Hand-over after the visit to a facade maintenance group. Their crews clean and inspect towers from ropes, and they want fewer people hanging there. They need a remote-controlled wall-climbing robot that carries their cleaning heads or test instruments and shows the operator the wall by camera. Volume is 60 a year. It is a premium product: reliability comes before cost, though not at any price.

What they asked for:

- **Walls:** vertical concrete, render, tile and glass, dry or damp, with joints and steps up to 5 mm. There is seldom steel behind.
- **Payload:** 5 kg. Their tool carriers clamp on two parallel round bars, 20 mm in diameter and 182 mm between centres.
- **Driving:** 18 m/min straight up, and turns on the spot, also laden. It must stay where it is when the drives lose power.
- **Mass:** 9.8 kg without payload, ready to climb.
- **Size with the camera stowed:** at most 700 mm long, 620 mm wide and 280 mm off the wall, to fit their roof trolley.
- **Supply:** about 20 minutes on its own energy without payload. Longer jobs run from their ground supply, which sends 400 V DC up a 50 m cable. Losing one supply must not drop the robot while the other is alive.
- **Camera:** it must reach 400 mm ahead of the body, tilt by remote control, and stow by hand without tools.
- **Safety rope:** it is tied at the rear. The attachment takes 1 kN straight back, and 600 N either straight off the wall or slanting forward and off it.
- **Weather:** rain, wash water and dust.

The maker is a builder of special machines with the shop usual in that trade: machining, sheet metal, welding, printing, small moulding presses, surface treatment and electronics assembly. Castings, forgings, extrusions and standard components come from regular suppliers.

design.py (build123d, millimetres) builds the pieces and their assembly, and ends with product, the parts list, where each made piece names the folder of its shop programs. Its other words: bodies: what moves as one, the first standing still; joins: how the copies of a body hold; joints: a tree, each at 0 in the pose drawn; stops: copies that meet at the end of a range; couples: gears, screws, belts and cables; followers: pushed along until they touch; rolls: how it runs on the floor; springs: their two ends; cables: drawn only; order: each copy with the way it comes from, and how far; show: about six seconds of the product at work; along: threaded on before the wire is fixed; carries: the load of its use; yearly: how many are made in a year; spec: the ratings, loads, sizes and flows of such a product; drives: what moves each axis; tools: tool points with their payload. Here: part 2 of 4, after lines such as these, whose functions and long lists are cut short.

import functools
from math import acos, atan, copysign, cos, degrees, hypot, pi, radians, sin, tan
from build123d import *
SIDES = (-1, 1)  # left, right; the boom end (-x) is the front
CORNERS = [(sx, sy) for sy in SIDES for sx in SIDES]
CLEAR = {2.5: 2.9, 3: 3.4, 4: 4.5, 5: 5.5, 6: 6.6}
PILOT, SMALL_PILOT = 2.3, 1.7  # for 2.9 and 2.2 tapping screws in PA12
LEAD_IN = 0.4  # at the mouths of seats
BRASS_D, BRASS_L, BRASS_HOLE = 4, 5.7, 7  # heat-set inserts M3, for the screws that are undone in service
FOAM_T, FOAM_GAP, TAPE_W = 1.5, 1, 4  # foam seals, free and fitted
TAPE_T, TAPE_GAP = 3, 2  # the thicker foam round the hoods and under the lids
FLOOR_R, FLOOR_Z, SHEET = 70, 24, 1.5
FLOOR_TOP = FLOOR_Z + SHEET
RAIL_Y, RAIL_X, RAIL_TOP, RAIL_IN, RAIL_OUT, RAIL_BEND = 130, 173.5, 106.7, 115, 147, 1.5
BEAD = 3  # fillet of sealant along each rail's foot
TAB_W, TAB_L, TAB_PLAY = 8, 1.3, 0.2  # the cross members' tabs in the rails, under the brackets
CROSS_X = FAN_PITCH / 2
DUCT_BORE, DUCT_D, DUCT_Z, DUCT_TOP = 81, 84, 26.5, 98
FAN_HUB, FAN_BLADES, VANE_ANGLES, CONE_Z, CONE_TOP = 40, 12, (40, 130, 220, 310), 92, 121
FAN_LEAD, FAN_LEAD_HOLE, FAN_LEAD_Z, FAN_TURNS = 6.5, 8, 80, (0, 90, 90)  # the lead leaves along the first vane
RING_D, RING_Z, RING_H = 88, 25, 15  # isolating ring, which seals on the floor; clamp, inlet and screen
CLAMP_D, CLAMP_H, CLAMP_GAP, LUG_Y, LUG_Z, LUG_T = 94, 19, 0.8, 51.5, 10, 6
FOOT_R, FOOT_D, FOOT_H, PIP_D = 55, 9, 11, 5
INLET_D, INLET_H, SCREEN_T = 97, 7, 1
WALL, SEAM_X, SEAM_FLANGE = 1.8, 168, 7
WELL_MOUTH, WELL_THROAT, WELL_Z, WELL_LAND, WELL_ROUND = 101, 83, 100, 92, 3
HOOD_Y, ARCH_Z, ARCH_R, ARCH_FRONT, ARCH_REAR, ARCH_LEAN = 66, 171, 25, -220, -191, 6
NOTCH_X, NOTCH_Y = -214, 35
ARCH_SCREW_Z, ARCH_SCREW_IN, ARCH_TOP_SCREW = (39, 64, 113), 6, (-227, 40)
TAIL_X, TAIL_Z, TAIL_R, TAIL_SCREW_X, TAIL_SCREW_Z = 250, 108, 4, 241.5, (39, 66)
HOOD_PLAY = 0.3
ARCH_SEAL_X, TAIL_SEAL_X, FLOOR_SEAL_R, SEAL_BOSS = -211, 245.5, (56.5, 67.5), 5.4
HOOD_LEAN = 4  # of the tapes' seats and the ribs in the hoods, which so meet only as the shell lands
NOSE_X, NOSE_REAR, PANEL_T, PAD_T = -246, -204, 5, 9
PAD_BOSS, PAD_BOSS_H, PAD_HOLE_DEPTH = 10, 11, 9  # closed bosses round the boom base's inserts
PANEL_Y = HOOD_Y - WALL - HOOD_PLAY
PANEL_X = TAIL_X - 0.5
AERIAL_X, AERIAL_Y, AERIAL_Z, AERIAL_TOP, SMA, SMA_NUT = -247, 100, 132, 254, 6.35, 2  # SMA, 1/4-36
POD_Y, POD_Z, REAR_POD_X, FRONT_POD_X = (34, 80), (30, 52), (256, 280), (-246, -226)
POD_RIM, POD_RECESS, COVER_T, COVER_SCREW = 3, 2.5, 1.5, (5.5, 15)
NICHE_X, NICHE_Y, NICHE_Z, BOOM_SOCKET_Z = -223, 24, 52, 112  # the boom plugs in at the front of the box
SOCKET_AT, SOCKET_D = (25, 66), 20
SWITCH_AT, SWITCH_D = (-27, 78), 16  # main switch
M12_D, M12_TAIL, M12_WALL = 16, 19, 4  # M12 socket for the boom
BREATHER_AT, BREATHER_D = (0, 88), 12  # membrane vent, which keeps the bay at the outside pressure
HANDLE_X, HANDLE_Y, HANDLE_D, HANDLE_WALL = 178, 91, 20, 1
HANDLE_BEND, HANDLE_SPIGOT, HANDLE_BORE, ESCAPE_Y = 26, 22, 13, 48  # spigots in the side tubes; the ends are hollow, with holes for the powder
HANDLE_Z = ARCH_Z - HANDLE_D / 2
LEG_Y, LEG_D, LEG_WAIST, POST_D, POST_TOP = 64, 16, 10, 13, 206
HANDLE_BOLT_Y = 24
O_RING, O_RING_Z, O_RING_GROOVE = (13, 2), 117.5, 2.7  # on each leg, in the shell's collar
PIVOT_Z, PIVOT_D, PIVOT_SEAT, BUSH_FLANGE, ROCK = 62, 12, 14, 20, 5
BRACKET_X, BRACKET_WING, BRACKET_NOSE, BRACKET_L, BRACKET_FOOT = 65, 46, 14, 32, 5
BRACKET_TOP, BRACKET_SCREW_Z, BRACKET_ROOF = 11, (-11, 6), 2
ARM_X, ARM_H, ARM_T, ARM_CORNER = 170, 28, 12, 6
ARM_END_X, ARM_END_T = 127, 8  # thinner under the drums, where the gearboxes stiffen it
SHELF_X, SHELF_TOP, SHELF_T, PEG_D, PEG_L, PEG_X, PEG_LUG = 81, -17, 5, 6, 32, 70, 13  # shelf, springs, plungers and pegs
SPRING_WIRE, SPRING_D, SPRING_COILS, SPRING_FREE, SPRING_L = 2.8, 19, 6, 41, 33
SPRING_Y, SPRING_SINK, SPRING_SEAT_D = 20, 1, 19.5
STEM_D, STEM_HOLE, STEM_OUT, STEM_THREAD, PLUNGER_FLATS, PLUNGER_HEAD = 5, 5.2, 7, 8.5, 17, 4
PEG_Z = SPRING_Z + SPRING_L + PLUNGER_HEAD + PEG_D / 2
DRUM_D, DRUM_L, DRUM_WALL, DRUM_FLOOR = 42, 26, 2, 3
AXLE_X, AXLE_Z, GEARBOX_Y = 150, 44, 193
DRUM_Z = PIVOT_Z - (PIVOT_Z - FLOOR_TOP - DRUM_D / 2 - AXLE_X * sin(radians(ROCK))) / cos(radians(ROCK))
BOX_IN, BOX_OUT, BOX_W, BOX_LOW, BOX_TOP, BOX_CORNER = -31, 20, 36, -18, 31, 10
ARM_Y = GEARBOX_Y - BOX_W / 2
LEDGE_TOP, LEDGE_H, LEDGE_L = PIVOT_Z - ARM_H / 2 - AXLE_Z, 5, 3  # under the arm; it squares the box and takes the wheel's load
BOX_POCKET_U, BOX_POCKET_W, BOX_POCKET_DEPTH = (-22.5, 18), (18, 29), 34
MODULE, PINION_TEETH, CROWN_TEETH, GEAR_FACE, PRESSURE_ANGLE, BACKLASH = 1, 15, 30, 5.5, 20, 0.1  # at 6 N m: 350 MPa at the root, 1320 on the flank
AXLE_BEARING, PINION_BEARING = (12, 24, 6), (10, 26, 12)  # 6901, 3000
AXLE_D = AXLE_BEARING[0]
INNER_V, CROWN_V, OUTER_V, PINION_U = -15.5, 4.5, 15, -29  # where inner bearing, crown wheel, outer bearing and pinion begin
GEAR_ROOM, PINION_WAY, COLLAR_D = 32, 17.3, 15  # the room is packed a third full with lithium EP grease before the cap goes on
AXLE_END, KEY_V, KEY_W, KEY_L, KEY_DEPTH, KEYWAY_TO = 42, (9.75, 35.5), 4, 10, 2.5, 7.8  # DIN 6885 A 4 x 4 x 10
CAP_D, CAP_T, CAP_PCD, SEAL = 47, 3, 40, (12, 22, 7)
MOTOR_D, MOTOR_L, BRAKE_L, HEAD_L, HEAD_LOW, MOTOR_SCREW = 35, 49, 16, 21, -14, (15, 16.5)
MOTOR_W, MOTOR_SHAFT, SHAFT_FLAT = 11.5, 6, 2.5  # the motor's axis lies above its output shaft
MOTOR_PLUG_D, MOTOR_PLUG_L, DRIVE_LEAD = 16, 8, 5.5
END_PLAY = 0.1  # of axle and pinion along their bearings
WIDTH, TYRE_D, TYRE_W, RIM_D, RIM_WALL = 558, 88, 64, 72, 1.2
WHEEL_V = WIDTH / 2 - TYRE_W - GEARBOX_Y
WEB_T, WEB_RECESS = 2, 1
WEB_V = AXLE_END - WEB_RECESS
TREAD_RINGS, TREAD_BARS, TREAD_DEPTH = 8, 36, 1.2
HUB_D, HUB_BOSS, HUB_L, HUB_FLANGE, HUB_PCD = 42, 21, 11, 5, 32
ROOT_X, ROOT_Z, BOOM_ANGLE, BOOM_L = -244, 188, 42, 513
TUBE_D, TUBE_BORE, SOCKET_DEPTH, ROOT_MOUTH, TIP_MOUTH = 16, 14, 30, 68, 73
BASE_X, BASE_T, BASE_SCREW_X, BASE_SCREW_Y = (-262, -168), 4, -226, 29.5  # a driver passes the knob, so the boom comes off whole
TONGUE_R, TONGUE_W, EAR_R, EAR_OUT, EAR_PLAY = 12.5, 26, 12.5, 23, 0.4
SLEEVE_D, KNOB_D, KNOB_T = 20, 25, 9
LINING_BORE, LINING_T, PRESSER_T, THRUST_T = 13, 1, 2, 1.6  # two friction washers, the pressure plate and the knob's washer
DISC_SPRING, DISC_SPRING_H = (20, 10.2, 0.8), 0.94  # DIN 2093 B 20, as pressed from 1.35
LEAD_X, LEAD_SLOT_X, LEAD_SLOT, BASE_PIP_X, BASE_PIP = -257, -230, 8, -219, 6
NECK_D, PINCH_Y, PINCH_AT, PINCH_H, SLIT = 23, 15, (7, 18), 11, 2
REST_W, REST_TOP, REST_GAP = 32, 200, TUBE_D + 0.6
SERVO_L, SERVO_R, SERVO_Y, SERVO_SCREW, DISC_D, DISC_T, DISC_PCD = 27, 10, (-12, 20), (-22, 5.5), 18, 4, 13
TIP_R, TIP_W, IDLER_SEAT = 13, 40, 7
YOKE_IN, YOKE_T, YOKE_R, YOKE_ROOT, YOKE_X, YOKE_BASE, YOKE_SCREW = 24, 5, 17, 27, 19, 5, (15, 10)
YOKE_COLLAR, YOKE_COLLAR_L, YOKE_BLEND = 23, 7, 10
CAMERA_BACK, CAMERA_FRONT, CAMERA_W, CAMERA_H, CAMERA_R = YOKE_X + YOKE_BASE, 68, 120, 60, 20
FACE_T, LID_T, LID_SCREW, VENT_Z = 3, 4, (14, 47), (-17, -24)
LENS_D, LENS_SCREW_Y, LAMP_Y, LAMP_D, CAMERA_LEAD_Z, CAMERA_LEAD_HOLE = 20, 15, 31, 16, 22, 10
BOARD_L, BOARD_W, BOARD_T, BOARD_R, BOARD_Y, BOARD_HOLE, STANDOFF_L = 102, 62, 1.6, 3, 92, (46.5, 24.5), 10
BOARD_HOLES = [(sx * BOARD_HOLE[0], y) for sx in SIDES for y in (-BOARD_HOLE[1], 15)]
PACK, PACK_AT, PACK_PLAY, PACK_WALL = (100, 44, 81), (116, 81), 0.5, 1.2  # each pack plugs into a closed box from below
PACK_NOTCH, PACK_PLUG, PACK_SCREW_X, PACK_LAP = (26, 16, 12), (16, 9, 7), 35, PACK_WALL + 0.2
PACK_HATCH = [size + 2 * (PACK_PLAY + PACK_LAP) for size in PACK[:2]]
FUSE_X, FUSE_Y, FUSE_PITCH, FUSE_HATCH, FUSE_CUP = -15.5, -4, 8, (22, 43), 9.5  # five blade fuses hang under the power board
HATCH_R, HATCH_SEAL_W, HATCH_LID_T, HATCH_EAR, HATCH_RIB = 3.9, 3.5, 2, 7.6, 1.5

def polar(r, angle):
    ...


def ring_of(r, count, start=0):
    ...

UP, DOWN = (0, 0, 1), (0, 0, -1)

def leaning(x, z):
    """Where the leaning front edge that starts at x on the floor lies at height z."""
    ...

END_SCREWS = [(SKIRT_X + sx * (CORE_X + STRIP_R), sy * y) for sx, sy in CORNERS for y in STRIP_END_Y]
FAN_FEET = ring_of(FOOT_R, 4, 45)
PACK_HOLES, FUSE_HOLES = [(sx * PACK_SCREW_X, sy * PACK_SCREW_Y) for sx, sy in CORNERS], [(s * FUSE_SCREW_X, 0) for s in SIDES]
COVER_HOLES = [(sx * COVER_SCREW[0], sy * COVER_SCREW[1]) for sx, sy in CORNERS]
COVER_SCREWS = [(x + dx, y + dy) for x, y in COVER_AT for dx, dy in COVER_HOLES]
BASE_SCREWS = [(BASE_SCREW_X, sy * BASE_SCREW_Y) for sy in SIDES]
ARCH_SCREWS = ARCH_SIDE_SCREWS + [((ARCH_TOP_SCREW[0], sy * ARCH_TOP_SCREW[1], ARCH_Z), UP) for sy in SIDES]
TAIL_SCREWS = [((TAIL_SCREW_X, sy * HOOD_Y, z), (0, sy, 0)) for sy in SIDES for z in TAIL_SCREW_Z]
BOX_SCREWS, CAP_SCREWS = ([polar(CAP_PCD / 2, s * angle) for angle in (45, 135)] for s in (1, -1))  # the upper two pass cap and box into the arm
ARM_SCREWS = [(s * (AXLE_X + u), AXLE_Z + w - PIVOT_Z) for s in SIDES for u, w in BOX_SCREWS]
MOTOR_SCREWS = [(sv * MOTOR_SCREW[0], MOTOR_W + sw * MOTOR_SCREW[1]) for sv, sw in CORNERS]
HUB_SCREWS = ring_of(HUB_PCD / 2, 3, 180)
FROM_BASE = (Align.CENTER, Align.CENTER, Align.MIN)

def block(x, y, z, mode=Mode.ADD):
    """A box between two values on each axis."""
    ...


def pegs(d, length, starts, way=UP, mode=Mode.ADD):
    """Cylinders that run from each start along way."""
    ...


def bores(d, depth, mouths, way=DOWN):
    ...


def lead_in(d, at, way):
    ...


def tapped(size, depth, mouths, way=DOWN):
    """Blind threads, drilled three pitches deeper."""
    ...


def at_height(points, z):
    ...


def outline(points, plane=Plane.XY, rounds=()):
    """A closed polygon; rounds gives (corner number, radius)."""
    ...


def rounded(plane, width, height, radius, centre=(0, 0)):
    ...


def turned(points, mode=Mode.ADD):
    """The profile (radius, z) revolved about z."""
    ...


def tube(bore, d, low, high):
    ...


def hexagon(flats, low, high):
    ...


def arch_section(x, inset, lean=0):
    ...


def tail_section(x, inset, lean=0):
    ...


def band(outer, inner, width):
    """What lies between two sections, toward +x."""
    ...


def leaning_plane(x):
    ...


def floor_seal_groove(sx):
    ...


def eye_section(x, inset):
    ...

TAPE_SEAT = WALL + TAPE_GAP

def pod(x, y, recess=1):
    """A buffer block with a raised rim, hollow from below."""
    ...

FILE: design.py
def make_pod_cover():
    with BuildPart() as cover:
        extrude(rounded(Plane.XY, *(b - a - 2 * POD_RIM - 0.5 for a, b in (REAR_POD_X, POD_Y)), 1.5), COVER_T)
        bores(2.6, COVER_T, at_height(COVER_HOLES, COVER_T))
    return cover.part


def make_front_box():
    inset, collar = WALL + HOOD_PLAY, ARCH_SEAL_X - 0.5
    feet = [(x, y) for x, y in END_SCREWS if x < 0]
    with BuildPart() as room:
        extrude(arch_section(NOSE_REAR, inset + WALL), 80, dir=(-1, 0, 0))
        split(bisect_by=leaning_plane(NOSE_X + WALL))
        block((2 * NOSE_X, feet[0][0] + 5), (-HOOD_Y, HOOD_Y), (FLOOR_TOP, FLOOR_TOP + WALL + FOAM_GAP), Mode.SUBTRACT)
        block((2 * NOSE_X, NOTCH_X), (-ARCH_TOP_SCREW[1] - 4, ARCH_TOP_SCREW[1] + 4), (ARCH_Z - PAD_T, ARCH_Z), Mode.SUBTRACT)
        block((2 * NOSE_X, NICHE_X + WALL), (-NICHE_Y - WALL, NICHE_Y + WALL), (NICHE_Z - WALL, ARCH_Z), Mode.SUBTRACT)
        bores(PAD_BOSS, PAD_BOSS_H, at_height(BASE_SCREWS, ARCH_Z))
        bores(M12_D + 10, M12_WALL, [(NICHE_X, 0, BOOM_SOCKET_Z)], (1, 0, 0))
        bores(9, 12, at_height(feet, FLOOR_TOP), UP)
        add(band(arch_section(collar - WALL, 0), arch_section(collar - WALL, TAPE_SEAT + WALL, HOOD_LEAN), NOSE_REAR - collar + WALL), mode=Mode.SUBTRACT)
        for at, way in ARCH_SCREWS:
            bores(9, 11, [at], tuple(-k for k in way))
    with BuildPart() as box:
        extrude(arch_section(NOSE_REAR, inset), 80, dir=(-1, 0, 0))
        split(bisect_by=leaning_plane(NOSE_X))
        fillet([e for e in box.faces().sort_by(Axis.X)[0].edges() if e.center().Z > FLOOR_TOP + 1], 2)
        block((leaning(NOSE_X, ARCH_Z) + 1, NOTCH_X - 0.4), (0.4 - NOTCH_Y, NOTCH_Y - 0.4), (ARCH_Z - 2 * WALL, ARCH_Z))
        for s in SIDES:
            add(pod(FRONT_POD_X, (s * (PANEL_Y - 2), s * POD_Y[1])))
        add(room.part, mode=Mode.SUBTRACT)
        block((2 * NOSE_X, NICHE_X), (-NICHE_Y, NICHE_Y), (NICHE_Z, ARCH_Z), Mode.SUBTRACT)
        bores(M12_D + 0.3, M12_WALL, [(NICHE_X, 0, BOOM_SOCKET_Z)], (1, 0, 0))
        add(band(arch_section(collar, 0), arch_section(collar, TAPE_SEAT, HOOD_LEAN), NOSE_REAR - collar), mode=Mode.SUBTRACT)
        floor_seal_groove(-1)
        bores(PILOT, 11, at_height(feet, FLOOR_TOP), UP)
        for at, way in ARCH_SCREWS:
            bores(BRASS_D, inset + BRASS_HOLE, [at], tuple(-k for k in way))
        bores(5, PAD_HOLE_DEPTH, at_height(BASE_SCREWS, ARCH_Z))  # heat-set inserts M4
        pegs(BASE_PIP - 0.3, BASE_T - 0.2, [(BASE_PIP_X, 0, ARCH_Z)])  # locates the boom base
        bores(SMA + 0.15, PANEL_Y - NICHE_Y - WALL, [(AERIAL_X, -PANEL_Y, AERIAL_Z)], (0, 1, 0))
        bores(SMA + 0.15, PANEL_Y - NICHE_Y - WALL, [(AERIAL_X, PANEL_Y, AERIAL_Z)], (0, -1, 0))
    return box.part


def make_rear_panel():
    """Thick enough for the laden robot to hang on the umbilical's plug."""
    feet = [(x, y) for x, y in END_SCREWS if x > 0]
    depth, seat = PANEL_X - TAIL_SCREW_X + 4, POD_Z[1] - POD_RECESS
    with BuildPart() as panel:
        extrude(tail_section(PANEL_X, TAPE_SEAT, HOOD_LEAN), depth, dir=(-1, 0, 0))
        extrude(tail_section(PANEL_X - PANEL_T, TAPE_SEAT + WALL, HOOD_LEAN), depth, dir=(-1, 0, 0), mode=Mode.SUBTRACT)
        pegs(8, 12, at_height(feet, FLOOR_TOP))
        for (x, y, z), way in TAIL_SCREWS:
            pegs(7.5, BRASS_HOLE + WALL, [(x, way[1] * PANEL_Y, z)], tuple(-k for k in way))
        for s in SIDES:
            add(pod(REAR_POD_X, (s * POD_Y[0], s * POD_Y[1]), POD_RECESS))
            block((PANEL_X, REAR_POD_X[0] + 1), (s * (POD_Y[0] + 3), s * (PANEL_Y - 4)), (POD_Z[0] + 10, POD_Z[1] - 2))
        pegs(6, 6, at_height(COVER_SCREWS, seat), DOWN)
        bores(SMALL_PILOT, 6, at_height(COVER_SCREWS, seat))
        extrude(eye_section(WIDTH, -FOAM_GAP), WIDTH, dir=(-1, 0, 0), mode=Mode.SUBTRACT)
        floor_seal_groove(1)
        bores(PILOT, 11, at_height(feet, FLOOR_TOP), UP)
        for at, way in TAIL_SCREWS:
            bores(BRASS_D, WALL + HOOD_PLAY + BRASS_HOLE, [at], tuple(-k for k in way))
        bores(SOCKET_D + 0.3, PANEL_T, [(PANEL_X, *SOCKET_AT)], (-1, 0, 0))
        bores(SWITCH_D + 0.3, PANEL_T, [(PANEL_X, *SWITCH_AT)], (-1, 0, 0))
        bores(BREATHER_D + 0.3, PANEL_T, [(PANEL_X, *BREATHER_AT)], (-1, 0, 0))
    return panel.part


# Handle: two nylon ends joined by two tubes, clamped between legs and posts

HANDLE_TUBE_X, HANDLE_R = HANDLE_X - HANDLE_BEND, HANDLE_D / 2
TIE_SCREWS = [(-HANDLE_X, s * HANDLE_BOLT_Y) for s in SIDES]


def handle_end(sx):
    """The bar and its two corners, about the height of the tubes' axes."""
    starts = [(sx * HANDLE_TUBE_X, s * HANDLE_Y, 0) for s in SIDES]
    seats = [(sx * HANDLE_X, s * LEG_Y, -HANDLE_R - 0.5) for s in SIDES]
    with BuildPart() as end:
        with BuildSketch(Plane(origin=starts[0], z_dir=(1, 0, 0))) as section:
            Circle(HANDLE_R)
            Circle(HANDLE_BORE / 2, mode=Mode.SUBTRACT)
        with BuildLine() as path:
            first, last = ((sx * HANDLE_X, s * (HANDLE_Y - HANDLE_BEND), 0) for s in SIDES)
            JernArc(starts[0], (sx, 0), HANDLE_BEND, sx * 90)
            Line(first, last)
            JernArc(last, (0, 1), HANDLE_BEND, sx * 90)
        sweep(section.sketch, path.wire())
        pegs(HANDLE_D - 2 * HANDLE_WALL - 0.3, HANDLE_SPIGOT, starts, (-sx, 0, 0))
        bores(HANDLE_BORE, HANDLE_SPIGOT, starts, (-sx, 0, 0))
        bores(5, HANDLE_R, [(sx * HANDLE_X, s * ESCAPE_Y, 0) for s in SIDES])
        pegs(LEG_D, HANDLE_D + 1, seats)
        bores(CLEAR[6], HANDLE_D + 1, seats, UP)
    return end.part


def make_handle_front():
    with BuildPart() as end:
        add(handle_end(-1))
        extrude(rounded(Plane.XY, 14, 2 * NOTCH_Y - 4, 3, (-HANDLE_X, 0)), ARCH_Z - HANDLE_Z)  # pad under the boom base
        bores(5, 8.5, at_height(TIE_SCREWS, ARCH_Z - HANDLE_Z))  # heat-set inserts M4
    return end.part


def make_handle_rear():
    gap, top = REST_GAP / 2, REST_TOP - HANDLE_Z
    seat = ROOT_Z - HANDLE_Z - TUBE_D / 2 + gap
    prongs = [(-REST_W / 2, 0), (REST_W / 2, 0), (REST_W / 2, top), (gap + 2.2, top), (gap, top - 6), (gap, seat), (-gap, seat), (-gap, top - 6), (-gap - 2.2, top), (-REST_W / 2, top)]
    with BuildPart() as end:
        add(handle_end(1))
        extrude(outline(prongs, Plane.YZ.offset(HANDLE_X), [(2, 3), (9, 3)]), HANDLE_R - 1, both=True)  # the folded boom lies here
        bores(REST_GAP, 2 * HANDLE_D, [(HANDLE_X - HANDLE_D, 0, seat)], (1, 0, 0))
    return end.part


def make_handle_tube():
    with BuildPart() as side:
        tube(HANDLE_D - 2 * HANDLE_WALL, HANDLE_D, -HANDLE_TUBE_X, HANDLE_TUBE_X)
    return side.part


LEG_SHOULDER, LEG_THREAD, LEG_STUD = HANDLE_Z - HANDLE_R - 0.5 - FLOOR_TOP, 10, 14
LEG_TOP = LEG_SHOULDER + HANDLE_D + 11
LEG_PROFILE = [(0, 0), (LEG_D / 2 - 0.5, 0), (LEG_D / 2, 0.5), (LEG_D / 2, 4), (LEG_WAIST / 2, 14), (LEG_WAIST / 2, 78), (LEG_D / 2, 88), (LEG_D / 2, LEG_SHOULDER),
               (3, LEG_SHOULDER), (3, LEG_TOP - 0.7), (2.3, LEG_TOP), (0, LEG_TOP)]
POST_Z, POST_THREAD = HANDLE_Z + HANDLE_R + 0.5, 13
TOMMY_D, TOMMY_Z, LEG_TOMMY_Z = 3, 22, LEG_SHOULDER - 6  # cross holes for the pins that tighten a post and hold its leg
GROOVE_D, GROOVE_Z = O_RING[0] + 0.1, [O_RING_Z - FLOOR_TOP + s * O_RING_GROOVE / 2 for s in SIDES]
POST_PROFILE = [(0, 0), (POST_D / 2, 0), (POST_D / 2, POST_TOP - POST_Z - 2), (POST_D / 2 - 2, POST_TOP - POST_Z), (0, POST_TOP - POST_Z)]


def make_leg():  # waist and M6 stud
    with BuildPart() as leg:
        turned(LEG_PROFILE)
        turned([(r, z) for r, zs in ((GROOVE_D / 2, GROOVE_Z), (LEG_D, GROOVE_Z[::-1])) for z in zs], Mode.SUBTRACT)
        tapped(5, LEG_THREAD, [(0, 0, 0)], UP)
        bores(TOMMY_D, LEG_D, [(-LEG_D / 2, 0, LEG_TOMMY_Z)], (1, 0, 0))
    return leg.part


def make_post():
    with BuildPart() as post:
        turned(POST_PROFILE)
        tapped(6, POST_THREAD, [(0, 0, 0)], UP)
        bores(TOMMY_D, POST_D, [(-POST_D / 2, 0, TOMMY_Z)], (1, 0, 0))
    return post.part


# Rockers

BRACKET_PLAN = [(-BRACKET_X, 0), (BRACKET_X, 0), (BRACKET_X, BRACKET_FOOT), (BRACKET_WING, BRACKET_FOOT), (BRACKET_NOSE, BRACKET_L),
                (-BRACKET_NOSE, BRACKET_L), (-BRACKET_WING, BRACKET_FOOT), (-BRACKET_X, BRACKET_FOOT)]
BRACKET_POCKET, PIVOT_WALL = [(9.5, 2.5), (45, 2.5), (9.5, 32.5)], 9.5
BRACKET_SCREWS = [(s * CROSS_X, z) for s in SIDES for z in BRACKET_SCREW_Z]
BRACKET_LOW = SHELF_TOP - SHELF_T
SPRING_SEATS = [(s * PEG_X, SPRING_Y, SHELF_TOP) for s in SIDES]


def bracket_outline():
    return outline(BRACKET_PLAN, Plane.XY.offset(SHELF_TOP), [(3, 7), (6, 7)])


def shelf_outline():
    """It follows the funnel, and has an ear under each spring."""
    half = [(SHELF_X, 0), (SHELF_X, BRACKET_L), (2 * PEG_X - SHELF_X, BRACKET_L), (BRACKET_WING, BRACKET_FOOT), (BRACKET_NOSE, BRACKET_L)]
    return outline(half + [(-x, y) for x, y in reversed(half)], Plane.XY.offset(BRACKET_LOW), [(k, 7) for k in (1, 2, 3, 6, 7, 8)])


def bracket_pockets():  # from below
    return [outline([(s * x, y) for x, y in BRACKET_POCKET][::s], Plane.XY.offset(BRACKET_LOW), [(k, 4.5) for k in range(3)]) for s in SIDES]


def middle_pocket():  # under the pivot
    return rounded(Plane.XY.offset(BRACKET_LOW), 2 * BRACKET_NOSE, 24, 4.5, (0, BRACKET_POCKET[0][1] + 12))


def make_pivot_bracket():
    with BuildPart() as bracket:
        extrude(shelf_outline(), SHELF_T)
        extrude(bracket_outline(), BRACKET_TOP - SHELF_TOP)
        for pocket in bracket_pockets():
            extrude(pocket, BRACKET_TOP - BRACKET_LOW - BRACKET_ROOF, dir=UP, mode=Mode.SUBTRACT)
        extrude(middle_pocket(), -PIVOT_WALL - BRACKET_LOW, mode=Mode.SUBTRACT)
        bores(PIVOT_SEAT, BRACKET_L, [(0, 0, 0)], (0, 1, 0))
        lead_in(PIVOT_SEAT, (0, 0, 0), (0, 1, 0))
        bores(CLEAR[3], BRACKET_FOOT, [(x, 0, z) for x, z in BRACKET_SCREWS], (0, 1, 0))
        bores(SPRING_SEAT_D, SPRING_SINK, SPRING_SEATS)
        bores(STEM_HOLE, SHELF_T, SPRING_SEATS)
    return bracket.part


def make_rocker_spring():
    with BuildPart() as spring:
        tube(SPRING_D - 2 * SPRING_WIRE, SPRING_D, 0, SPRING_L)
    return spring.part


STEM_END, PLUNGER_SPIGOT = SPRING_SINK - SHELF_T - STEM_OUT, SPRING_D / 2 - SPRING_WIRE - 0.7
PLUNGER_PROFILE = [(0, STEM_END), (STEM_D / 2 - 0.6, STEM_END), (STEM_D / 2, STEM_END + 0.6), (STEM_D / 2, SPRING_L - 3), (PLUNGER_SPIGOT - 0.5, SPRING_L - 3), (PLUNGER_SPIGOT, SPRING_L - 2.5),
                   (PLUNGER_SPIGOT, SPRING_L), (0, SPRING_L)]


def make_plunger():
    """Its nut, reached by a spanner from the side, sets its head against the peg; the peg presses on from there."""
    with BuildPart() as plunger:
        turned(PLUNGER_PROFILE)
        hexagon(PLUNGER_FLATS, SPRING_L, SPRING_L + PLUNGER_HEAD)
    return plunger.part


ARM_PEGS = [(s * PEG_X, PEG_Z - PIVOT_Z) for s in SIDES]
ARM_DRUMS = [(s * AXLE_X, DRUM_Z - PIVOT_Z) for s in SIDES]


def arm_outline():
    with BuildSketch() as sketch:
        RectangleRounded(2 * ARM_X, ARM_H, ARM_CORNER)
        for x, z in ARM_PEGS:
            SlotCenterPoint((x, z / 2), (x, z), PEG_LUG)
        fillet([at for at in sketch.vertices() if abs(at.Y - ARM_H / 2) < 0.01 and abs(at.X) < ARM_END_X], ARM_CORNER)
    return sketch.sketch


def make_rocker_arm():
    """Solid and thick, because the overhung wheels twist it. Its outer face lies on z = 0."""
    with BuildPart() as arm:
        extrude(arm_outline(), ARM_T)
        for s in SIDES:
            block((s * ARM_END_X, s * ARM_X), (-ARM_H, ARM_H), (ARM_END_T, ARM_T), Mode.SUBTRACT)
        bores(PIVOT_SEAT, ARM_T, [(0, 0, 0)], UP)
        bores(PEG_D, ARM_T, at_height(ARM_PEGS, ARM_T))
        bores(5, ARM_END_T, at_height(ARM_DRUMS, ARM_END_T))
        bores(4, ARM_END_T, at_height(ARM_SCREWS, ARM_END_T))
    return arm.part


# The pin carries half the holding force in bending; it is turned from 420 shaft bar, which comes quenched and tempered (1.4021 QT800)
PIN_END, PIN_THREAD, PIN_HOLLOW = ARM_Y - RAIL_Y + 1.2, 11, (7, 30)
PIN_PROFILE = [(0, -2), (9, -2), (9.5, -1.5), (9.5, 0), (PIVOT_SEAT / 2 + 0.022, 0), (PIVOT_SEAT / 2 + 0.022, ARM_T - 1.5), (PIVOT_SEAT / 2 - 0.25, ARM_T - 0.5),
               (PIVOT_D / 2 - 0.015, ARM_T - 0.5), (PIVOT_D / 2 - 0.015, PIN_END - 0.6), (PIVOT_D / 2 - 0.6, PIN_END), (0, PIN_END)]


def make_pivot_pin():
    with BuildPart() as pin:
        turned(PIN_PROFILE)
        bores(*PIN_HOLLOW, [(0, 0, PIN_PROFILE[0][1])], UP)
        tapped(5, PIN_THREAD, [(0, 0, PIN_END)])
    return pin.part


DRUM_PROFILE = [(CLEAR[5] / 2, 0), (DRUM_D / 2 - 0.5, 0), (DRUM_D / 2, 0.5), (DRUM_D / 2, DRUM_L - 1), (DRUM_D / 2 - 1, DRUM_L), (DRUM_D / 2 - DRUM_WALL, DRUM_L),
                (DRUM_D / 2 - DRUM_WALL, DRUM_FLOOR), (CLEAR[5] / 2, DRUM_FLOOR)]


def make_stop_drum():
    with BuildPart() as drum:
        turned(DRUM_PROFILE)
    return drum.part


# Wheel drives

BOX_THREAD, RELIEF_D, RELIEF_DEPTH = 6, 21, 1
COLLAR_V = INNER_V + AXLE_BEARING[2]
ROOM_V, PINION_SEAT_U, PINION_WAY_U = COLLAR_V + 0.5, PINION_U + PINION_BEARING[2] + END_PLAY, -12


def seat(bearing):
    return bearing[1] + 0.01  # H7; the outer rings stand still, and slide in by hand


def gearbox_outline(plane):
    return outline([(BOX_IN, BOX_LOW), (BOX_OUT, BOX_LOW), (BOX_OUT, BOX_TOP), (BOX_IN, BOX_TOP)], plane, [(0, 4), (1, BOX_CORNER), (2, 3)])


def gearbox_pocket(plane):
    return rounded(plane, *(b - a for a, b in (BOX_POCKET_U, BOX_POCKET_W)), 4.5, (sum(BOX_POCKET_U) / 2, sum(BOX_POCKET_W) / 2))


def gearbox(hand):
    """hand 1: the axle leaves toward +y; -1: its mirror image."""
    face = BOX_W / 2
    with BuildPart() as box:
        extrude(gearbox_outline(Plane.XZ), face, both=True)
        block((BOX_IN, BOX_OUT), (-face - LEDGE_L, -face), (LEDGE_TOP - LEDGE_H, LEDGE_TOP))
        extrude(gearbox_pocket(Plane.XZ.offset(face)), -BOX_POCKET_DEPTH, mode=Mode.SUBTRACT)
        for d, floor in ((GEAR_ROOM, ROOM_V), (seat(AXLE_BEARING), INNER_V), (RELIEF_D, INNER_V - RELIEF_DEPTH)):
            bores(d, face - floor, [(0, face, 0)], (0, -1, 0))
        lead_in(GEAR_ROOM, (0, face, 0), (0, -1, 0))
        lead_in(AXLE_BEARING[1], (0, ROOM_V, 0), (0, -1, 0))
        for d, floor in ((seat(PINION_BEARING), PINION_SEAT_U), (PINION_WAY, PINION_WAY_U)):
            bores(d, floor - BOX_IN, [(BOX_IN, 0, 0)], (1, 0, 0))
        lead_in(PINION_BEARING[1], (BOX_IN, 0, 0), (1, 0, 0))
        bores(CLEAR[4], BOX_W, [(u, face, w) for u, w in BOX_SCREWS], (0, -1, 0))
        tapped(3, BOX_THREAD, [(u, face, w) for u, w in CAP_SCREWS], (0, -1, 0))
        tapped(2.5, BOX_THREAD, [(BOX_IN, v, w) for v, w in MOTOR_SCREWS], (1, 0, 0))
        if hand < 0:
            mirror(about=Plane.XZ, mode=Mode.REPLACE)
    return box.part


def make_gearbox_a():
    return gearbox(1)


def make_gearbox_b():
    return gearbox(-1)


def journal(d):
    return d / 2 + 0.005  # k6

def keyed_bore(low, high):
    bores(AXLE_D, high - low, [(0, 0, high)])
    block((0, KEYWAY_TO), (-KEY_W / 2, KEY_W / 2), (low, high), Mode.SUBTRACT)


AXLE_THREAD, SLIDE_R, AXLE_HOLLOW = 11, AXLE_D / 2 - 0.01, {8: 15, 5: 39}
AXLE_START, OUTER_END = INNER_V + 0.5, OUTER_V + AXLE_BEARING[2]
AXLE_PROFILE = [(0, AXLE_START), (5.4, AXLE_START), (journal(AXLE_D), AXLE_START + 1), (journal(AXLE_D), COLLAR_V), (COLLAR_D / 2, COLLAR_V), (COLLAR_D / 2, CROWN_V),
                (journal(AXLE_D), CROWN_V), (journal(AXLE_D), OUTER_END), (SLIDE_R, OUTER_END), (SLIDE_R, AXLE_END - 0.6), (5.4, AXLE_END), (0, AXLE_END)]


def axle_keyways():
    with BuildSketch(Plane.YZ.offset(AXLE_D / 2 - KEY_DEPTH)) as sketch:
        with Locations(*[(0, v) for v in KEY_V]):
            SlotOverall(KEY_L + 0.2, KEY_W, rotation=90)
    return sketch.sketch


def make_axle():
    with BuildPart() as axle:
        turned(AXLE_PROFILE)
        for d, depth in AXLE_HOLLOW.items():
            bores(d, depth, [(0, 0, AXLE_START)], UP)
        tapped(5, AXLE_THREAD, [(0, 0, AXLE_END)])
        extrude(axle_keyways(), AXLE_D, mode=Mode.SUBTRACT)
    return axle.part


CAP_V, SEAL_V, SPIGOT_R, CAP_SEAT_R = BOX_W / 2, OUTER_END + 1, GEAR_ROOM / 2 - 0.015, seat(AXLE_BEARING) / 2
CAP_END = SEAL_V + SEAL[2]
CAP_PROFILE = [(CAP_SEAT_R + LEAD_IN, OUTER_V), (SPIGOT_R - 0.4, OUTER_V), (SPIGOT_R, OUTER_V + 0.4), (SPIGOT_R, CAP_V), (CAP_D / 2, CAP_V), (CAP_D / 2, CAP_V + CAP_T), (14, CAP_V + CAP_T),
               (14, CAP_END), (SEAL[1] / 2 + LEAD_IN, CAP_END), (SEAL[1] / 2, CAP_END - LEAD_IN), (SEAL[1] / 2, SEAL_V), (10, SEAL_V),
               (10, OUTER_END + END_PLAY), (CAP_SEAT_R, OUTER_END + END_PLAY), (CAP_SEAT_R, OUTER_V + LEAD_IN)]
CAP_HOLES = {CLEAR[4]: BOX_SCREWS, CLEAR[3]: CAP_SCREWS}


def make_gearbox_cap():
    with BuildPart() as cap:
        turned(CAP_PROFILE)
        for d, places in CAP_HOLES.items():
            bores(d, CAP_T, at_height(places, CAP_V), UP)
    return cap.part


# Wheels

HUB_PROFILE = [(AXLE_D / 2 + 0.5, WEB_V - HUB_L), (HUB_BOSS / 2 - 0.5, WEB_V - HUB_L), (HUB_BOSS / 2, WEB_V - HUB_L + 0.5), (HUB_BOSS / 2, WEB_V - HUB_FLANGE), (HUB_D / 2, WEB_V - HUB_FLANGE),
               (HUB_D / 2, WEB_V), (AXLE_D / 2, WEB_V), (AXLE_D / 2, WEB_V - HUB_L + 0.5)]


def make_hub():
    with BuildPart() as hub:
        turned(HUB_PROFILE)
        keyed_bore(WEB_V - HUB_L, WEB_V)
        bores(4, HUB_FLANGE, at_height(HUB_SCREWS, WEB_V))
    return hub.part


RIM_BORE, RIM_END = RIM_D / 2 - RIM_WALL, WHEEL_V + TYRE_W
RIM_PROFILE = [(CLEAR[5] / 2, AXLE_END), (AXLE_D / 2, AXLE_END), (AXLE_D / 2, WEB_V), (RIM_BORE, WEB_V), (RIM_BORE, WHEEL_V), (RIM_D / 2 - 0.4, WHEEL_V), (RIM_D / 2, WHEEL_V + 0.4),
               (RIM_D / 2, RIM_END), (RIM_BORE + 0.4, RIM_END), (RIM_BORE, RIM_END - 0.4), (RIM_BORE, WEB_V + WEB_T), (CLEAR[5] / 2, WEB_V + WEB_T)]


def make_rim():
    with BuildPart() as rim:
        turned(RIM_PROFILE)
        bores(CLEAR[4], WEB_T, at_height(HUB_SCREWS, WEB_V), UP)
    return rim.part


def make_tyre():
    r, root, edge = TYRE_D / 2, TYRE_D / 2 - TREAD_DEPTH, 3
    grooves = [TYRE_W * (k + 1.2) / (TREAD_RINGS + 1.4) for k in range(TREAD_RINGS)]
    tread = [point for z in grooves for point in ((r, z - 0.9), (root, z - 0.5), (root, z + 0.5), (r, z + 0.9))]
    section = [(RIM_D / 2, 0), (r, 0), *tread, (r, TYRE_W), (RIM_D / 2, TYRE_W)]
    with BuildPart() as tyre:
        revolve(outline(section, Plane.XZ, [(1, edge), (len(section) - 2, edge)]), Axis.Z)
        with BuildSketch():
            with PolarLocations(r, TREAD_BARS, 180 / TREAD_BARS):
                Polygon((0.2 - TREAD_DEPTH, 0), (0.3, -TREAD_DEPTH), (0.3, TREAD_DEPTH), align=None)
        extrude(amount=TYRE_W, mode=Mode.SUBTRACT)
    return tyre.part


# Fan mounts

def make_fan_clamp():
    """Half a ring toward +x; each half screws into the lug of the other."""
    bead = RING_Z + RING_H - FLOOR_TOP + 2.5
    lip, seat = DUCT_D / 2 + 0.5, RING_D / 2 - 0.3
    feet = [(x, y) for x, y in FAN_FEET if x > 0]
    with BuildPart() as clamp:
        pegs(CLAMP_D, CLAMP_H, [(0, 0, 0)])
        block((0, LUG_T), (-LUG_Y - 4.5, LUG_Y + 4.5), (LUG_Z - 4.5, LUG_Z + 4.5))
        with BuildSketch():
            with Locations(*[Rot(0, 0, s * 45) * Pos(FOOT_R - 5, 0) for s in SIDES]):
                SlotCenterToCenter(10, FOOT_D)
        extrude(amount=FOOT_H)
        pegs(PIP_D, TAB_L, at_height(feet, 0), DOWN)
        turned([(0, 0), (seat, 0), (seat, bead), (lip, bead), (lip, CLAMP_H), (0, CLAMP_H)], Mode.SUBTRACT)
        split(bisect_by=Plane.YZ.offset(CLAMP_GAP / 2))
        bores(PILOT, FOOT_H + TAB_L, at_height(feet, FOOT_H))
        bores(CLEAR[3], LUG_T, [(0, LUG_Y, LUG_Z)], (1, 0, 0))
        bores(PILOT, LUG_T, [(0, -LUG_Y, LUG_Z)], (1, 0, 0))
    return clamp.part


def inlet_outline():
    with BuildSketch() as sketch:
        Circle(INLET_D / 2)
        with PolarLocations(FOOT_R - 5, 4, 45):
            SlotCenterToCenter(10, FOOT_D)
        with Locations(*FAN_FEET):
            Circle(CLEAR[3] / 2, mode=Mode.SUBTRACT)
    return sketch.sketch


def make_inlet_ring():
    bell = INLET_H - 1
    with BuildPart() as ring:
        extrude(inlet_outline(), INLET_H)
        bores(DUCT_BORE, INLET_H, [(0, 0, INLET_H)])
        fillet(ring.edges().group_by(Axis.Z)[0].filter_by(lambda e: e.geom_type == GeomType.CIRCLE and abs(e.radius - DUCT_BORE / 2) < 0.01), bell)
    return ring.part


SCREEN_RINGS, SCREEN_SLOT = [(12, 3), (21, 4), (30, 6), (39, 6)], 7.5  # radius and number of slots


def make_screen():
    with BuildPart() as screen:
        with BuildSketch():
            add(inlet_outline())
            Circle(SCREEN_SLOT / 2 + 2, mode=Mode.SUBTRACT)
            for r, count in SCREEN_RINGS:
                end = degrees((SCREEN_SLOT + 1.5) / 2 / r)
                with PolarLocations(0, count):
                    SlotArc(Edge.make_circle(r, start_angle=end, end_angle=360 / count - end), SCREEN_SLOT, mode=Mode.SUBTRACT)
        extrude(amount=SCREEN_T)
    return screen.part


WELL_SEAL_T = 3


def make_well_seal():
    with BuildPart() as seal:
        tube(WELL_THROAT, WELL_LAND, 0, WELL_SEAL_T)
    return seal.part


def make_lead_sealant():
    """It fills the shroud's hole round the fan's lead."""
    start, way = [(0, 0, FAN_LEAD_Z)], (*polar(1, VANE_ANGLES[0]), 0)
    with BuildPart() as plug:
        for d, reach, clear in ((FAN_LEAD_HOLE + 2 * BEAD, DUCT_D / 2 + BEAD, DUCT_D), (FAN_LEAD_HOLE, DUCT_D / 2 + BEAD, DUCT_BORE)):
            pegs(d, reach, start, way)
            bores(clear, DUCT_TOP, [(0, 0, DUCT_TOP)])
        bores(FAN_LEAD, DUCT_D, start, way)
    return plug.part


# Battery boxes and lids: z = 0 is the floor's underside

PACK_ROOF, PACK_FRONT = PACK[2] + PACK_PLAY, -PACK[0] / 2 - PACK_PLAY - PACK_WALL
PACK_SOCKET = (PACK_NOTCH[1] - 2 * PACK_PLAY, PACK[2] - PACK_NOTCH[2] + PACK_PLAY)  # its width, and the height of its mouth
PACK_PLUG_AT = ((PACK_NOTCH[0] - PACK[0]) / 2, 0)


def pack_plan(z, grow):
    return rounded(Plane.XY.offset(z), PACK[0] + 2 * grow, PACK[1] + 2 * grow, 2 + grow)


def ears(holes, d, z):
    """A tab from the middle of a lid or box out to each screw."""
    with BuildSketch(Plane.XY.offset(z)) as sketch:
        for x, y in holes:
            SlotCenterPoint((x, y / 2) if y else (x / 2, 0), (x, y), d)
    return sketch.sketch


def make_battery_box():
    """It is bonded into the floor, so the bay stays shut while a pack is changed."""
    outside, (width, low) = PACK_PLAY + PACK_WALL, PACK_SOCKET
    with BuildPart() as box:
        extrude(pack_plan(0, outside), PACK_ROOF + PACK_WALL)
        extrude(pack_plan(SHEET, outside + HATCH_RIB), HATCH_RIB)
        extrude(ears(PACK_HOLES, HATCH_EAR, SHEET), BRASS_HOLE + PACK_WALL)
        extrude(pack_plan(0, PACK_PLAY), PACK_ROOF, mode=Mode.SUBTRACT)
        block((PACK_FRONT, 0), (-width / 2 - 0.15, width / 2 + 0.15), (low - 0.3, PACK_ROOF), Mode.SUBTRACT)
        bores(BRASS_D, BRASS_HOLE, at_height(PACK_HOLES, SHEET), UP)
    return box.part


def hatch_plan(size, z, grow=0):
    return rounded(Plane.XY.offset(z), size[0] + 2 * grow, size[1] + 2 * grow, HATCH_R + grow)


def hatch_lid(size, holes, lap=0):
    """The plate under the seal, with a stop round each screw."""
    low = -TAPE_GAP - HATCH_LID_T
    with BuildPart() as lid:
        extrude(hatch_plan(size, low, HATCH_SEAL_W - lap), HATCH_LID_T)
        extrude(ears(holes, HATCH_EAR, low), HATCH_LID_T)
        pegs(HATCH_EAR, TAPE_GAP, at_height(holes, -TAPE_GAP))
        bores(CLEAR[3], -low, at_height(holes, 0))
    return lid.part


def make_battery_lid():
    """A rim stiffens it, and two ribs keep the pack in its socket."""
    low, edge = -TAPE_GAP - HATCH_LID_T, HATCH_SEAL_W - PACK_LAP
    with BuildPart() as lid:
        add(hatch_lid(PACK_HATCH, PACK_HOLES, PACK_LAP))
        extrude(hatch_plan(PACK_HATCH, low, edge), -3)
        extrude(hatch_plan(PACK_HATCH, low, edge - HATCH_RIB), -3, mode=Mode.SUBTRACT)
        with Locations(*[(s * PACK_SCREW_X, 0, -TAPE_GAP) for s in SIDES]):
            Box(2 * HATCH_RIB, PACK[1], TAPE_GAP, align=FROM_BASE)
    return lid.part


def make_fuse_lid():
    with BuildPart() as lid:
        add(hatch_lid(FUSE_HATCH, FUSE_HOLES))
        extrude(hatch_plan(FUSE_HATCH, -TAPE_GAP, HATCH_RIB), TAPE_GAP - FUSE_CUP - HATCH_RIB)
        extrude(hatch_plan(FUSE_HATCH, 0), -FUSE_CUP, mode=Mode.SUBTRACT)
    return lid.part


def hatch_seal(size, lap=0):
    with BuildPart() as seal:
        extrude(hatch_plan(size, 0, HATCH_SEAL_W - lap), TAPE_T)
        extrude(hatch_plan(size, 0, -lap), TAPE_T, mode=Mode.SUBTRACT)
    return seal.part


def make_battery_seal():
    """It covers the box's edge and its bond as well."""
    return hatch_seal(PACK_HATCH, PACK_LAP)


def make_fuse_seal():
    return hatch_seal(FUSE_HATCH)


def bare_board():
    with BuildPart() as board:
        extrude(rounded(Plane.XY, BOARD_L, BOARD_W, BOARD_R), BOARD_T)
        bores(3.2, BOARD_T, at_height(BOARD_HOLES, BOARD_T))
    return board.part


def make_power_board():
    return bare_board()


def make_control_board():
    return bare_board()


# Boom: x runs along it, +y is the robot's left

EAR_IN = TONGUE_W / 2
FAR_EAR_IN = EAR_IN + LINING_T
PRESSER_OUT = FAR_EAR_IN + PRESSER_T
NEAR_EAR_IN, SPRING_BORE = PRESSER_OUT + EAR_PLAY, SLEEVE_D + 0.3
EAR_Z = ROOT_Z - ARCH_Z
BASE_HOLES = BASE_SCREWS + TIE_SCREWS


def ear_outline(plane):
    with BuildSketch(plane) as sketch:
        with Locations((ROOT_X, EAR_Z)):
            Circle(EAR_R)
            Rectangle(2 * EAR_R, EAR_Z - BASE_T, align=(Align.CENTER, Align.MAX))
    return sketch.sketch


def base_outline():
    return rounded(Plane.XY, BASE_X[1] - BASE_X[0], 2 * NOTCH_Y, 5, (sum(BASE_X) / 2, 0))


def lead_slot(plane):
    with BuildSketch(plane) as sketch:
        SlotCenterPoint((BASE_X[0], 0), (LEAD_SLOT_X, 0), LEAD_SLOT)
    return sketch.sketch


def make_boom_base():
    with BuildPart() as base:
        extrude(base_outline(), BASE_T)
        extrude(ear_outline(Plane.XZ), EAR_OUT, both=True)
        block(BASE_X, (-NEAR_EAR_IN, FAR_EAR_IN), (BASE_T, 2 * EAR_Z), Mode.SUBTRACT)
        bores(SPRING_BORE, EAR_OUT, [(ROOT_X, 0, EAR_Z)], (0, -1, 0))
        bores(6, EAR_OUT, [(ROOT_X, 0, EAR_Z)], (0, 1, 0))
        bores(CLEAR[4], BASE_T, at_height(BASE_HOLES, BASE_T))
        bores(BASE_PIP, BASE_T, [(BASE_PIP_X, 0, BASE_T)])
        extrude(lead_slot(Plane.XY), BASE_T, mode=Mode.SUBTRACT)
    return base.part


def make_pressure_plate():
    """Its square foot stands on the base, so the boom's turning doesn't reach the knob."""
    with BuildPart() as plate:
        with BuildSketch():
            Circle(EAR_R)
            Rectangle(2 * EAR_R, EAR_Z - BASE_T - 0.1, align=(Align.CENTER, Align.MAX))
            Circle(3.2, mode=Mode.SUBTRACT)
        extrude(amount=PRESSER_T)
    return plate.part


WASHER_Y = -PRESSER_OUT - 2 * DISC_SPRING_H
KNOB_Y = WASHER_Y - THRUST_T
SLEEVE_L = EAR_OUT + 1 + KNOB_Y
KNOB_L, KNOB_SOCKET = SLEEVE_L + KNOB_T, 10.3  # the bolt's head is bonded in, with its hexagon open for a key
KNOB_SEAT = KNOB_L - 6
KNOB_PROFILE = [(CLEAR[6] / 2, 0), (SLEEVE_D / 2 - 0.5, 0), (SLEEVE_D / 2, 0.5), (SLEEVE_D / 2, SLEEVE_L), (KNOB_D / 2 - 0.8, SLEEVE_L), (KNOB_D / 2, SLEEVE_L + 0.8),
                (KNOB_D / 2, KNOB_L - 0.8), (KNOB_D / 2 - 0.8, KNOB_L), (KNOB_SOCKET / 2 + 0.4, KNOB_L), (KNOB_SOCKET / 2, KNOB_L - 0.4), (KNOB_SOCKET / 2, KNOB_SEAT),
                (CLEAR[6] / 2, KNOB_SEAT)]


def make_clamp_knob():
    """0.9 N m by hand presses the disc springs with 750 N: two linings hold 5.9 N m, and 5.3 when the nylon has crept and cooled; the level boom asks 1.3."""
    with BuildPart() as knob:
        turned(KNOB_PROFILE)
    return knob.part


def pinch_screws(mouth, way):
    return [(mouth + way * at, -PINCH_Y, PINCH_H / 2) for at in PINCH_AT]


def slit_socket(mouth, way):
    """The seat for the tube, which runs in from x = mouth along way."""
    with BuildPart() as lug:
        extrude(rounded(Plane.XY, 21, 14, 5, (mouth + way * sum(PINCH_AT) / 2, 2 - PINCH_Y)), PINCH_H / 2, both=True)
    add(lug.part)
    bores(TUBE_D + 0.2, SOCKET_DEPTH, [(mouth, 0, 0)], (way, 0, 0))
    block((mouth, mouth + way * (SOCKET_DEPTH - 4)), (-2 * PINCH_Y, 0), (-SLIT / 2, SLIT / 2), Mode.SUBTRACT)
    bores(CLEAR[3], PINCH_H, pinch_screws(mouth, way))


def across(rows, inset=0):
    """Sections (x, width, height, corner radius) across x."""
    return [rounded(Plane.YZ.offset(x), w - 2 * inset, h - 2 * inset, r - inset) for x, w, h, r in rows]


NECK = (NECK_D, NECK_D, NECK_D / 2 - 0.5)


def make_root_knuckle():
    drop = ROOT_Z - ARCH_Z - BASE_T
    with BuildPart() as knuckle:
        pegs(2 * TONGUE_R, TONGUE_W, [(0, -EAR_IN, 0)], (0, 1, 0))
        block((0, 22), (-EAR_IN, EAR_IN), (-TONGUE_R, TONGUE_R))
        block((13, 17), (-EAR_IN, EAR_IN), (-drop, 0))  # lands on the base when the boom lies level
        loft(across([(22, 36, 2 * TONGUE_R, 6), (30, 32, 24.5, 8), (38, 26, 23.5, 10), (46, *NECK)]))
        extrude(across([(46, *NECK)])[0], ROOT_MOUTH - 46)
        slit_socket(ROOT_MOUTH, -1)
        block((-TONGUE_R, 21), (-3, 3), (-drop, drop), Mode.SUBTRACT)  # the camera lead passes round the pivot
        pegs(13, TONGUE_W, [(0, -EAR_IN, 0)], (0, 1, 0))
        bores(12, ROOT_MOUTH, [(16, 0, 0)], (1, 0, 0))
        bores(6.3, TONGUE_W, [(0, -EAR_IN, 0)], (0, 1, 0))
    return knuckle.part


def servo_outline(plane, grow=0):
    r = SERVO_R + grow
    with BuildSketch(plane) as sketch:
        Circle(r)
        Polygon((-SERVO_L - grow, -r), (0, -r), (0, r), (-SERVO_L - grow, r), align=None)
    return sketch.sketch


IDLER_Y = 1 - YOKE_IN + 0.2
SERVO_SCREWS = [(SERVO_SCREW[0], SERVO_Y[0], s * SERVO_SCREW[1]) for s in SIDES]


def make_tip_knuckle():
    back = -SERVO_L - 3
    with BuildPart() as knuckle:
        extrude(servo_outline(Plane.XZ, TIP_R - SERVO_R), TIP_W / 2, both=True)
        loft(across([(-48, *NECK), (-42, 26, 23.5, 10), (-36, 32, 25, 7), (back, TIP_W, 2 * TIP_R, 3)]))
        extrude(across([(-48, *NECK)])[0], 48 - TIP_MOUTH)
        pegs(11, -IDLER_Y, [(0, 0, 0)], (0, -1, 0))
        slit_socket(-TIP_MOUTH, 1)
        extrude(servo_outline(Plane.XZ.offset(-SERVO_Y[0]), 0.2), TIP_W, dir=(0, 1, 0), mode=Mode.SUBTRACT)
        block((SOCKET_DEPTH - TIP_MOUTH, -SERVO_L), (-3, 3), (-4, TIP_R), Mode.SUBTRACT)  # way out for the lead
        bores(CLEAR[2.5], TIP_W, SERVO_SCREWS, (0, -1, 0))
        bores(5.2, TIP_W, [(x, y - 5, z) for x, y, z in SERVO_SCREWS], (0, -1, 0))
        bores(5, 9.5, [(0, IDLER_Y, 0)], (0, 1, 0))  # heat-set insert M4
    return knuckle.part


DISC_SCREWS = ring_of(DISC_PCD / 2, 4, 45)
YOKE_SCREWS = [(YOKE_X, sy * YOKE_SCREW[0], sz * YOKE_SCREW[1]) for sy, sz in CORNERS]


def make_yoke():
    out = YOKE_IN + YOKE_T
    with BuildPart() as yoke:
        with BuildSketch(Plane.XZ):
            Circle(YOKE_R)
            x, z = polar(YOKE_R, 115)
            Polygon((x, -z), (YOKE_X, -YOKE_ROOT), (CAMERA_BACK, -YOKE_ROOT), (CAMERA_BACK, YOKE_ROOT), (YOKE_X, YOKE_ROOT), (x, z), align=None)
        extrude(amount=out + YOKE_BLEND, both=True)
        for s in SIDES:  # each ear runs into the camera's back in a cove
            extrude(rounded(Plane.XY, 2 * (CAMERA_BACK - 1), 2 * out, YOKE_BLEND, (0, 2 * s * out)), YOKE_ROOT, both=True, mode=Mode.SUBTRACT)
        pegs(YOKE_COLLAR, YOKE_COLLAR_L, [(0, out, 0)], (0, 1, 0))
        block((-YOKE_R, CAMERA_BACK), (-YOKE_IN, YOKE_IN), (-YOKE_ROOT, YOKE_ROOT), Mode.SUBTRACT)
        block((YOKE_X, CAMERA_BACK), (-YOKE_IN, YOKE_IN), (-YOKE_R, YOKE_R))
        bores(IDLER_SEAT, YOKE_T, [(0, -out, 0)], (0, 1, 0))
        bores(11, 1, [(0, -out, 0)], (0, 1, 0))
        bores(CLEAR[2.5], YOKE_T, [(x, out, z) for x, z in DISC_SCREWS], (0, -1, 0))
        bores(DISC_D + 1, YOKE_COLLAR_L + 1.5, [(0, out + YOKE_COLLAR_L, 0)], (0, -1, 0))
        bores(CLEAR[3], YOKE_BASE, YOKE_SCREWS, (1, 0, 0))
    return yoke.part


CAMERA_MID, CAMERA_L = (CAMERA_BACK + CAMERA_FRONT) / 2, CAMERA_FRONT - CAMERA_BACK
LID_SCREWS = [(CAMERA_MID + sx * LID_SCREW[0], sy * LID_SCREW[1]) for sx, sy in CORNERS]


def camera_plan(z, inset=0):
    return rounded(Plane.XY.offset(z), CAMERA_L - 2 * inset, CAMERA_W - 2 * inset, CAMERA_R - inset, (CAMERA_MID, 0))


def make_camera_case():
    low = -CAMERA_H / 2
    with BuildPart() as room:
        extrude(camera_plan(low, WALL), CAMERA_H - WALL)
        block((CAMERA_FRONT - FACE_T, CAMERA_FRONT), (-CAMERA_W, CAMERA_W), (low, -low), Mode.SUBTRACT)
        bores(9, 11, at_height(LID_SCREWS, low), UP)
        bores(8, 8, [(CAMERA_BACK, y, z) for _, y, z in YOKE_SCREWS], (1, 0, 0))
    with BuildPart() as case:
        extrude(camera_plan(low), CAMERA_H)
        fillet(case.edges().group_by(Axis.Z)[-1], 3)
        add(room.part, mode=Mode.SUBTRACT)
        bores(PILOT, 11, at_height(LID_SCREWS, low), UP)
        bores(PILOT, 8, [(CAMERA_BACK, y, z) for _, y, z in YOKE_SCREWS], (1, 0, 0))
        bores(CAMERA_LEAD_HOLE, WALL, [(CAMERA_BACK, 0, CAMERA_LEAD_Z)], (1, 0, 0))  # passes the lead's plug
        for d, places in ((LENS_D + 0.4, [0]), (LAMP_D + 0.3, [-LAMP_Y, LAMP_Y]), (CLEAR[2.5], [-LENS_SCREW_Y, LENS_SCREW_Y])):
            bores(d, FACE_T, [(CAMERA_FRONT, y, 0) for y in places], (-1, 0, 0))
        for s in SIDES:  # two vents low in each end
            with BuildSketch(Plane.XZ.offset(s * (LID_SCREW[1] + 6))):
                with Locations(*[(CAMERA_MID, z) for z in VENT_Z]):
                    SlotOverall(19, 3)
            extrude(amount=s * 10, mode=Mode.SUBTRACT)
    return case.part


def make_camera_lid():
    """It closes the case from below; z = 0 is its upper face."""
    with BuildPart() as lid:
        extrude(camera_plan(0), -LID_T)
        fillet(lid.edges().group_by(Axis.Z)[0], 1.5)
        extrude(rounded(Plane.XY, CAMERA_L - 2 * FACE_T - 0.6, 2 * LID_SCREW[1] - 12, 4, (CAMERA_MID, 0)), -2, mode=Mode.SUBTRACT)
        bores(CLEAR[3], LID_T, at_height(LID_SCREWS, 0))
    return lid.part


# Bought units

BRAKE_END = -HEAD_L - MOTOR_L - BRAKE_L


def make_gearmotor():
    """Its flange lies on z = 0 and its shaft points to +z; x is up on the robot."""
    with BuildPart() as motor:
        pegs(MOTOR_D, MOTOR_L, [(MOTOR_W, 0, -HEAD_L)], DOWN)
        extrude(rounded(Plane.XY, BOX_TOP - HEAD_LOW, BOX_W, 3, ((BOX_TOP + HEAD_LOW) / 2, 0)), -HEAD_L)
        tube(PINION_BEARING[1] - 4, PINION_BEARING[1] - 0.02, 0, PINION_U - BOX_IN)
        bores(MOTOR_SHAFT + 0.1, 14, [(0, 0, 0)])
        bores(CLEAR[2.5], HEAD_L, [(w, v, 0) for v, w in MOTOR_SCREWS])
    return motor.part


def make_gearmotor_brake():
    with BuildPart() as brake:
        pegs(MOTOR_D, BRAKE_L, [(MOTOR_W, 0, BRAKE_END)])
        fillet(brake.edges().group_by(Axis.Z)[0], 2)
    return brake.part


def make_gearmotor_plug():
    with BuildPart() as plug:
        pegs(MOTOR_PLUG_D, MOTOR_PLUG_L, [(MOTOR_W, 0, BRAKE_END)], DOWN)
        fillet(plug.edges().group_by(Axis.Z)[0], 1)
        pegs(DRIVE_LEAD + 1.5, MOTOR_PLUG_D / 2 + 2, [(MOTOR_W, 0, BRAKE_END - MOTOR_PLUG_L / 2)], (1, 0, 0))
    return plug.part


def d_section(low, high, play=0):
    """The motor's shaft with its flat."""
    with BuildPart() as shaft:
        pegs(MOTOR_SHAFT - play, high - low, [(0, 0, low)])
        block((SHAFT_FLAT - play / 2, MOTOR_SHAFT), (-MOTOR_SHAFT, MOTOR_SHAFT), (low, high), Mode.SUBTRACT)
    return shaft.part


def make_gearmotor_shaft():
    with BuildPart() as shaft:
        add(d_section(1, 13, 0.02))
        chamfer(shaft.edges().group_by(Axis.Z)[-1], 0.4)
        pegs(MOTOR_SHAFT - 0.02, 15, [(0, 0, 1)], DOWN)
    return shaft.part


CONE_LENGTH = MODULE * hypot(PINION_TEETH, CROWN_TEETH) / 2
TOE = 1 - GEAR_FACE / CONE_LENGTH


def pitch_cone(teeth):
    return atan(teeth / (PINION_TEETH + CROWN_TEETH - teeth))


def on_cone(teeth, share, height):
    """The point (radius, z) at that share of the way from the apex to the teeth's heel, and the same share of height above the pitch cone there."""
    cone = pitch_cone(teeth)
    return share * (CONE_LENGTH * sin(cone) + height * cos(cone)), share * (CONE_LENGTH * cos(cone) - height * sin(cone))


def tooth_gap(teeth):
    """The gap on the x axis: an involute on the back cone, drawn in to the apex."""
    cone, pressure = pitch_cone(teeth), radians(PRESSURE_ANGLE)
    pitch_r = MODULE * teeth / 2 / cos(cone)

    def flank(height):
        r = pitch_r + height
        angle = acos(min(pitch_r * cos(pressure) / r, 1))
        half = (pi * MODULE + BACKLASH) / 4 / pitch_r + tan(angle) - angle - tan(pressure) + pressure
        return r * cos(half) - pitch_r, r * sin(half)

    with BuildPart() as gap:
        for share in (TOE - 0.1, 1.1):
            r, z = on_cone(teeth, share, 0)
            with BuildSketch(Plane(origin=(r, 0, z), x_dir=(cos(cone), 0, -sin(cone)), z_dir=(sin(cone), 0, cos(cone)))):
                with BuildLine():
                    sides = [[(share * x, s * share * y) for x, y in map(flank, (-0.7 * MODULE, 0.3 * MODULE, 1.3 * MODULE))] for s in SIDES]
                    root = [(-1.25 * MODULE * share, s * share * flank(-1.25 * MODULE)[1]) for s in SIDES]
                    for side in sides:
                        ThreePointArc(*side)
                    Line(sides[0][-1], sides[1][-1])
                    Polyline(sides[0][0], *root, sides[1][0])
                make_face()
        loft(ruled=True)
    return gap.part


def bevel_gear(teeth, front, back):
    """Its apex is the origin, and it lies toward +z; front and back are the blank's profile before and behind the teeth."""
    gap = tooth_gap(teeth)
    with BuildPart() as gear:
        turned([*front, *(on_cone(teeth, *at) for at in ((TOE, -1.6 * MODULE), (TOE, MODULE), (1, MODULE), (1, -2 * MODULE))), *back])
        add([Rot(0, 0, 360 * k / teeth) * gap for k in range(teeth)], mode=Mode.SUBTRACT)
    return gear.part


def make_pinion():
    toe, (_, heel), shoulder = on_cone(PINION_TEETH, TOE, -1.6 * MODULE)[1], on_cone(PINION_TEETH, 1, -2 * MODULE), -PINION_U - PINION_BEARING[2]
    hub = journal(PINION_BEARING[0])
    with BuildPart() as pinion:
        add(bevel_gear(PINION_TEETH, [(0, toe)], [(6.5, heel), (6.5, shoulder), (hub, shoulder), (hub, -PINION_U - 0.3), (hub - 0.3, -PINION_U), (0, -PINION_U)]))
        add(d_section(0, -PINION_U, -0.06), mode=Mode.SUBTRACT)  # with play, so that it passes no side load
    return pinion.part


def make_crown_wheel():
    toe, heel = on_cone(CROWN_TEETH, TOE, -1.6 * MODULE)[1], on_cone(CROWN_TEETH, 1, -2 * MODULE)[1]
    with BuildPart() as crown:
        add(bevel_gear(CROWN_TEETH, [(0, CROWN_V), (9, CROWN_V), (9, toe)], [(10, heel), (10, OUTER_V - 0.5), (COLLAR_D / 2, OUTER_V - 0.5), (COLLAR_D / 2, OUTER_V), (0, OUTER_V)]))
        keyed_bore(CROWN_V, OUTER_V)
    return crown.part
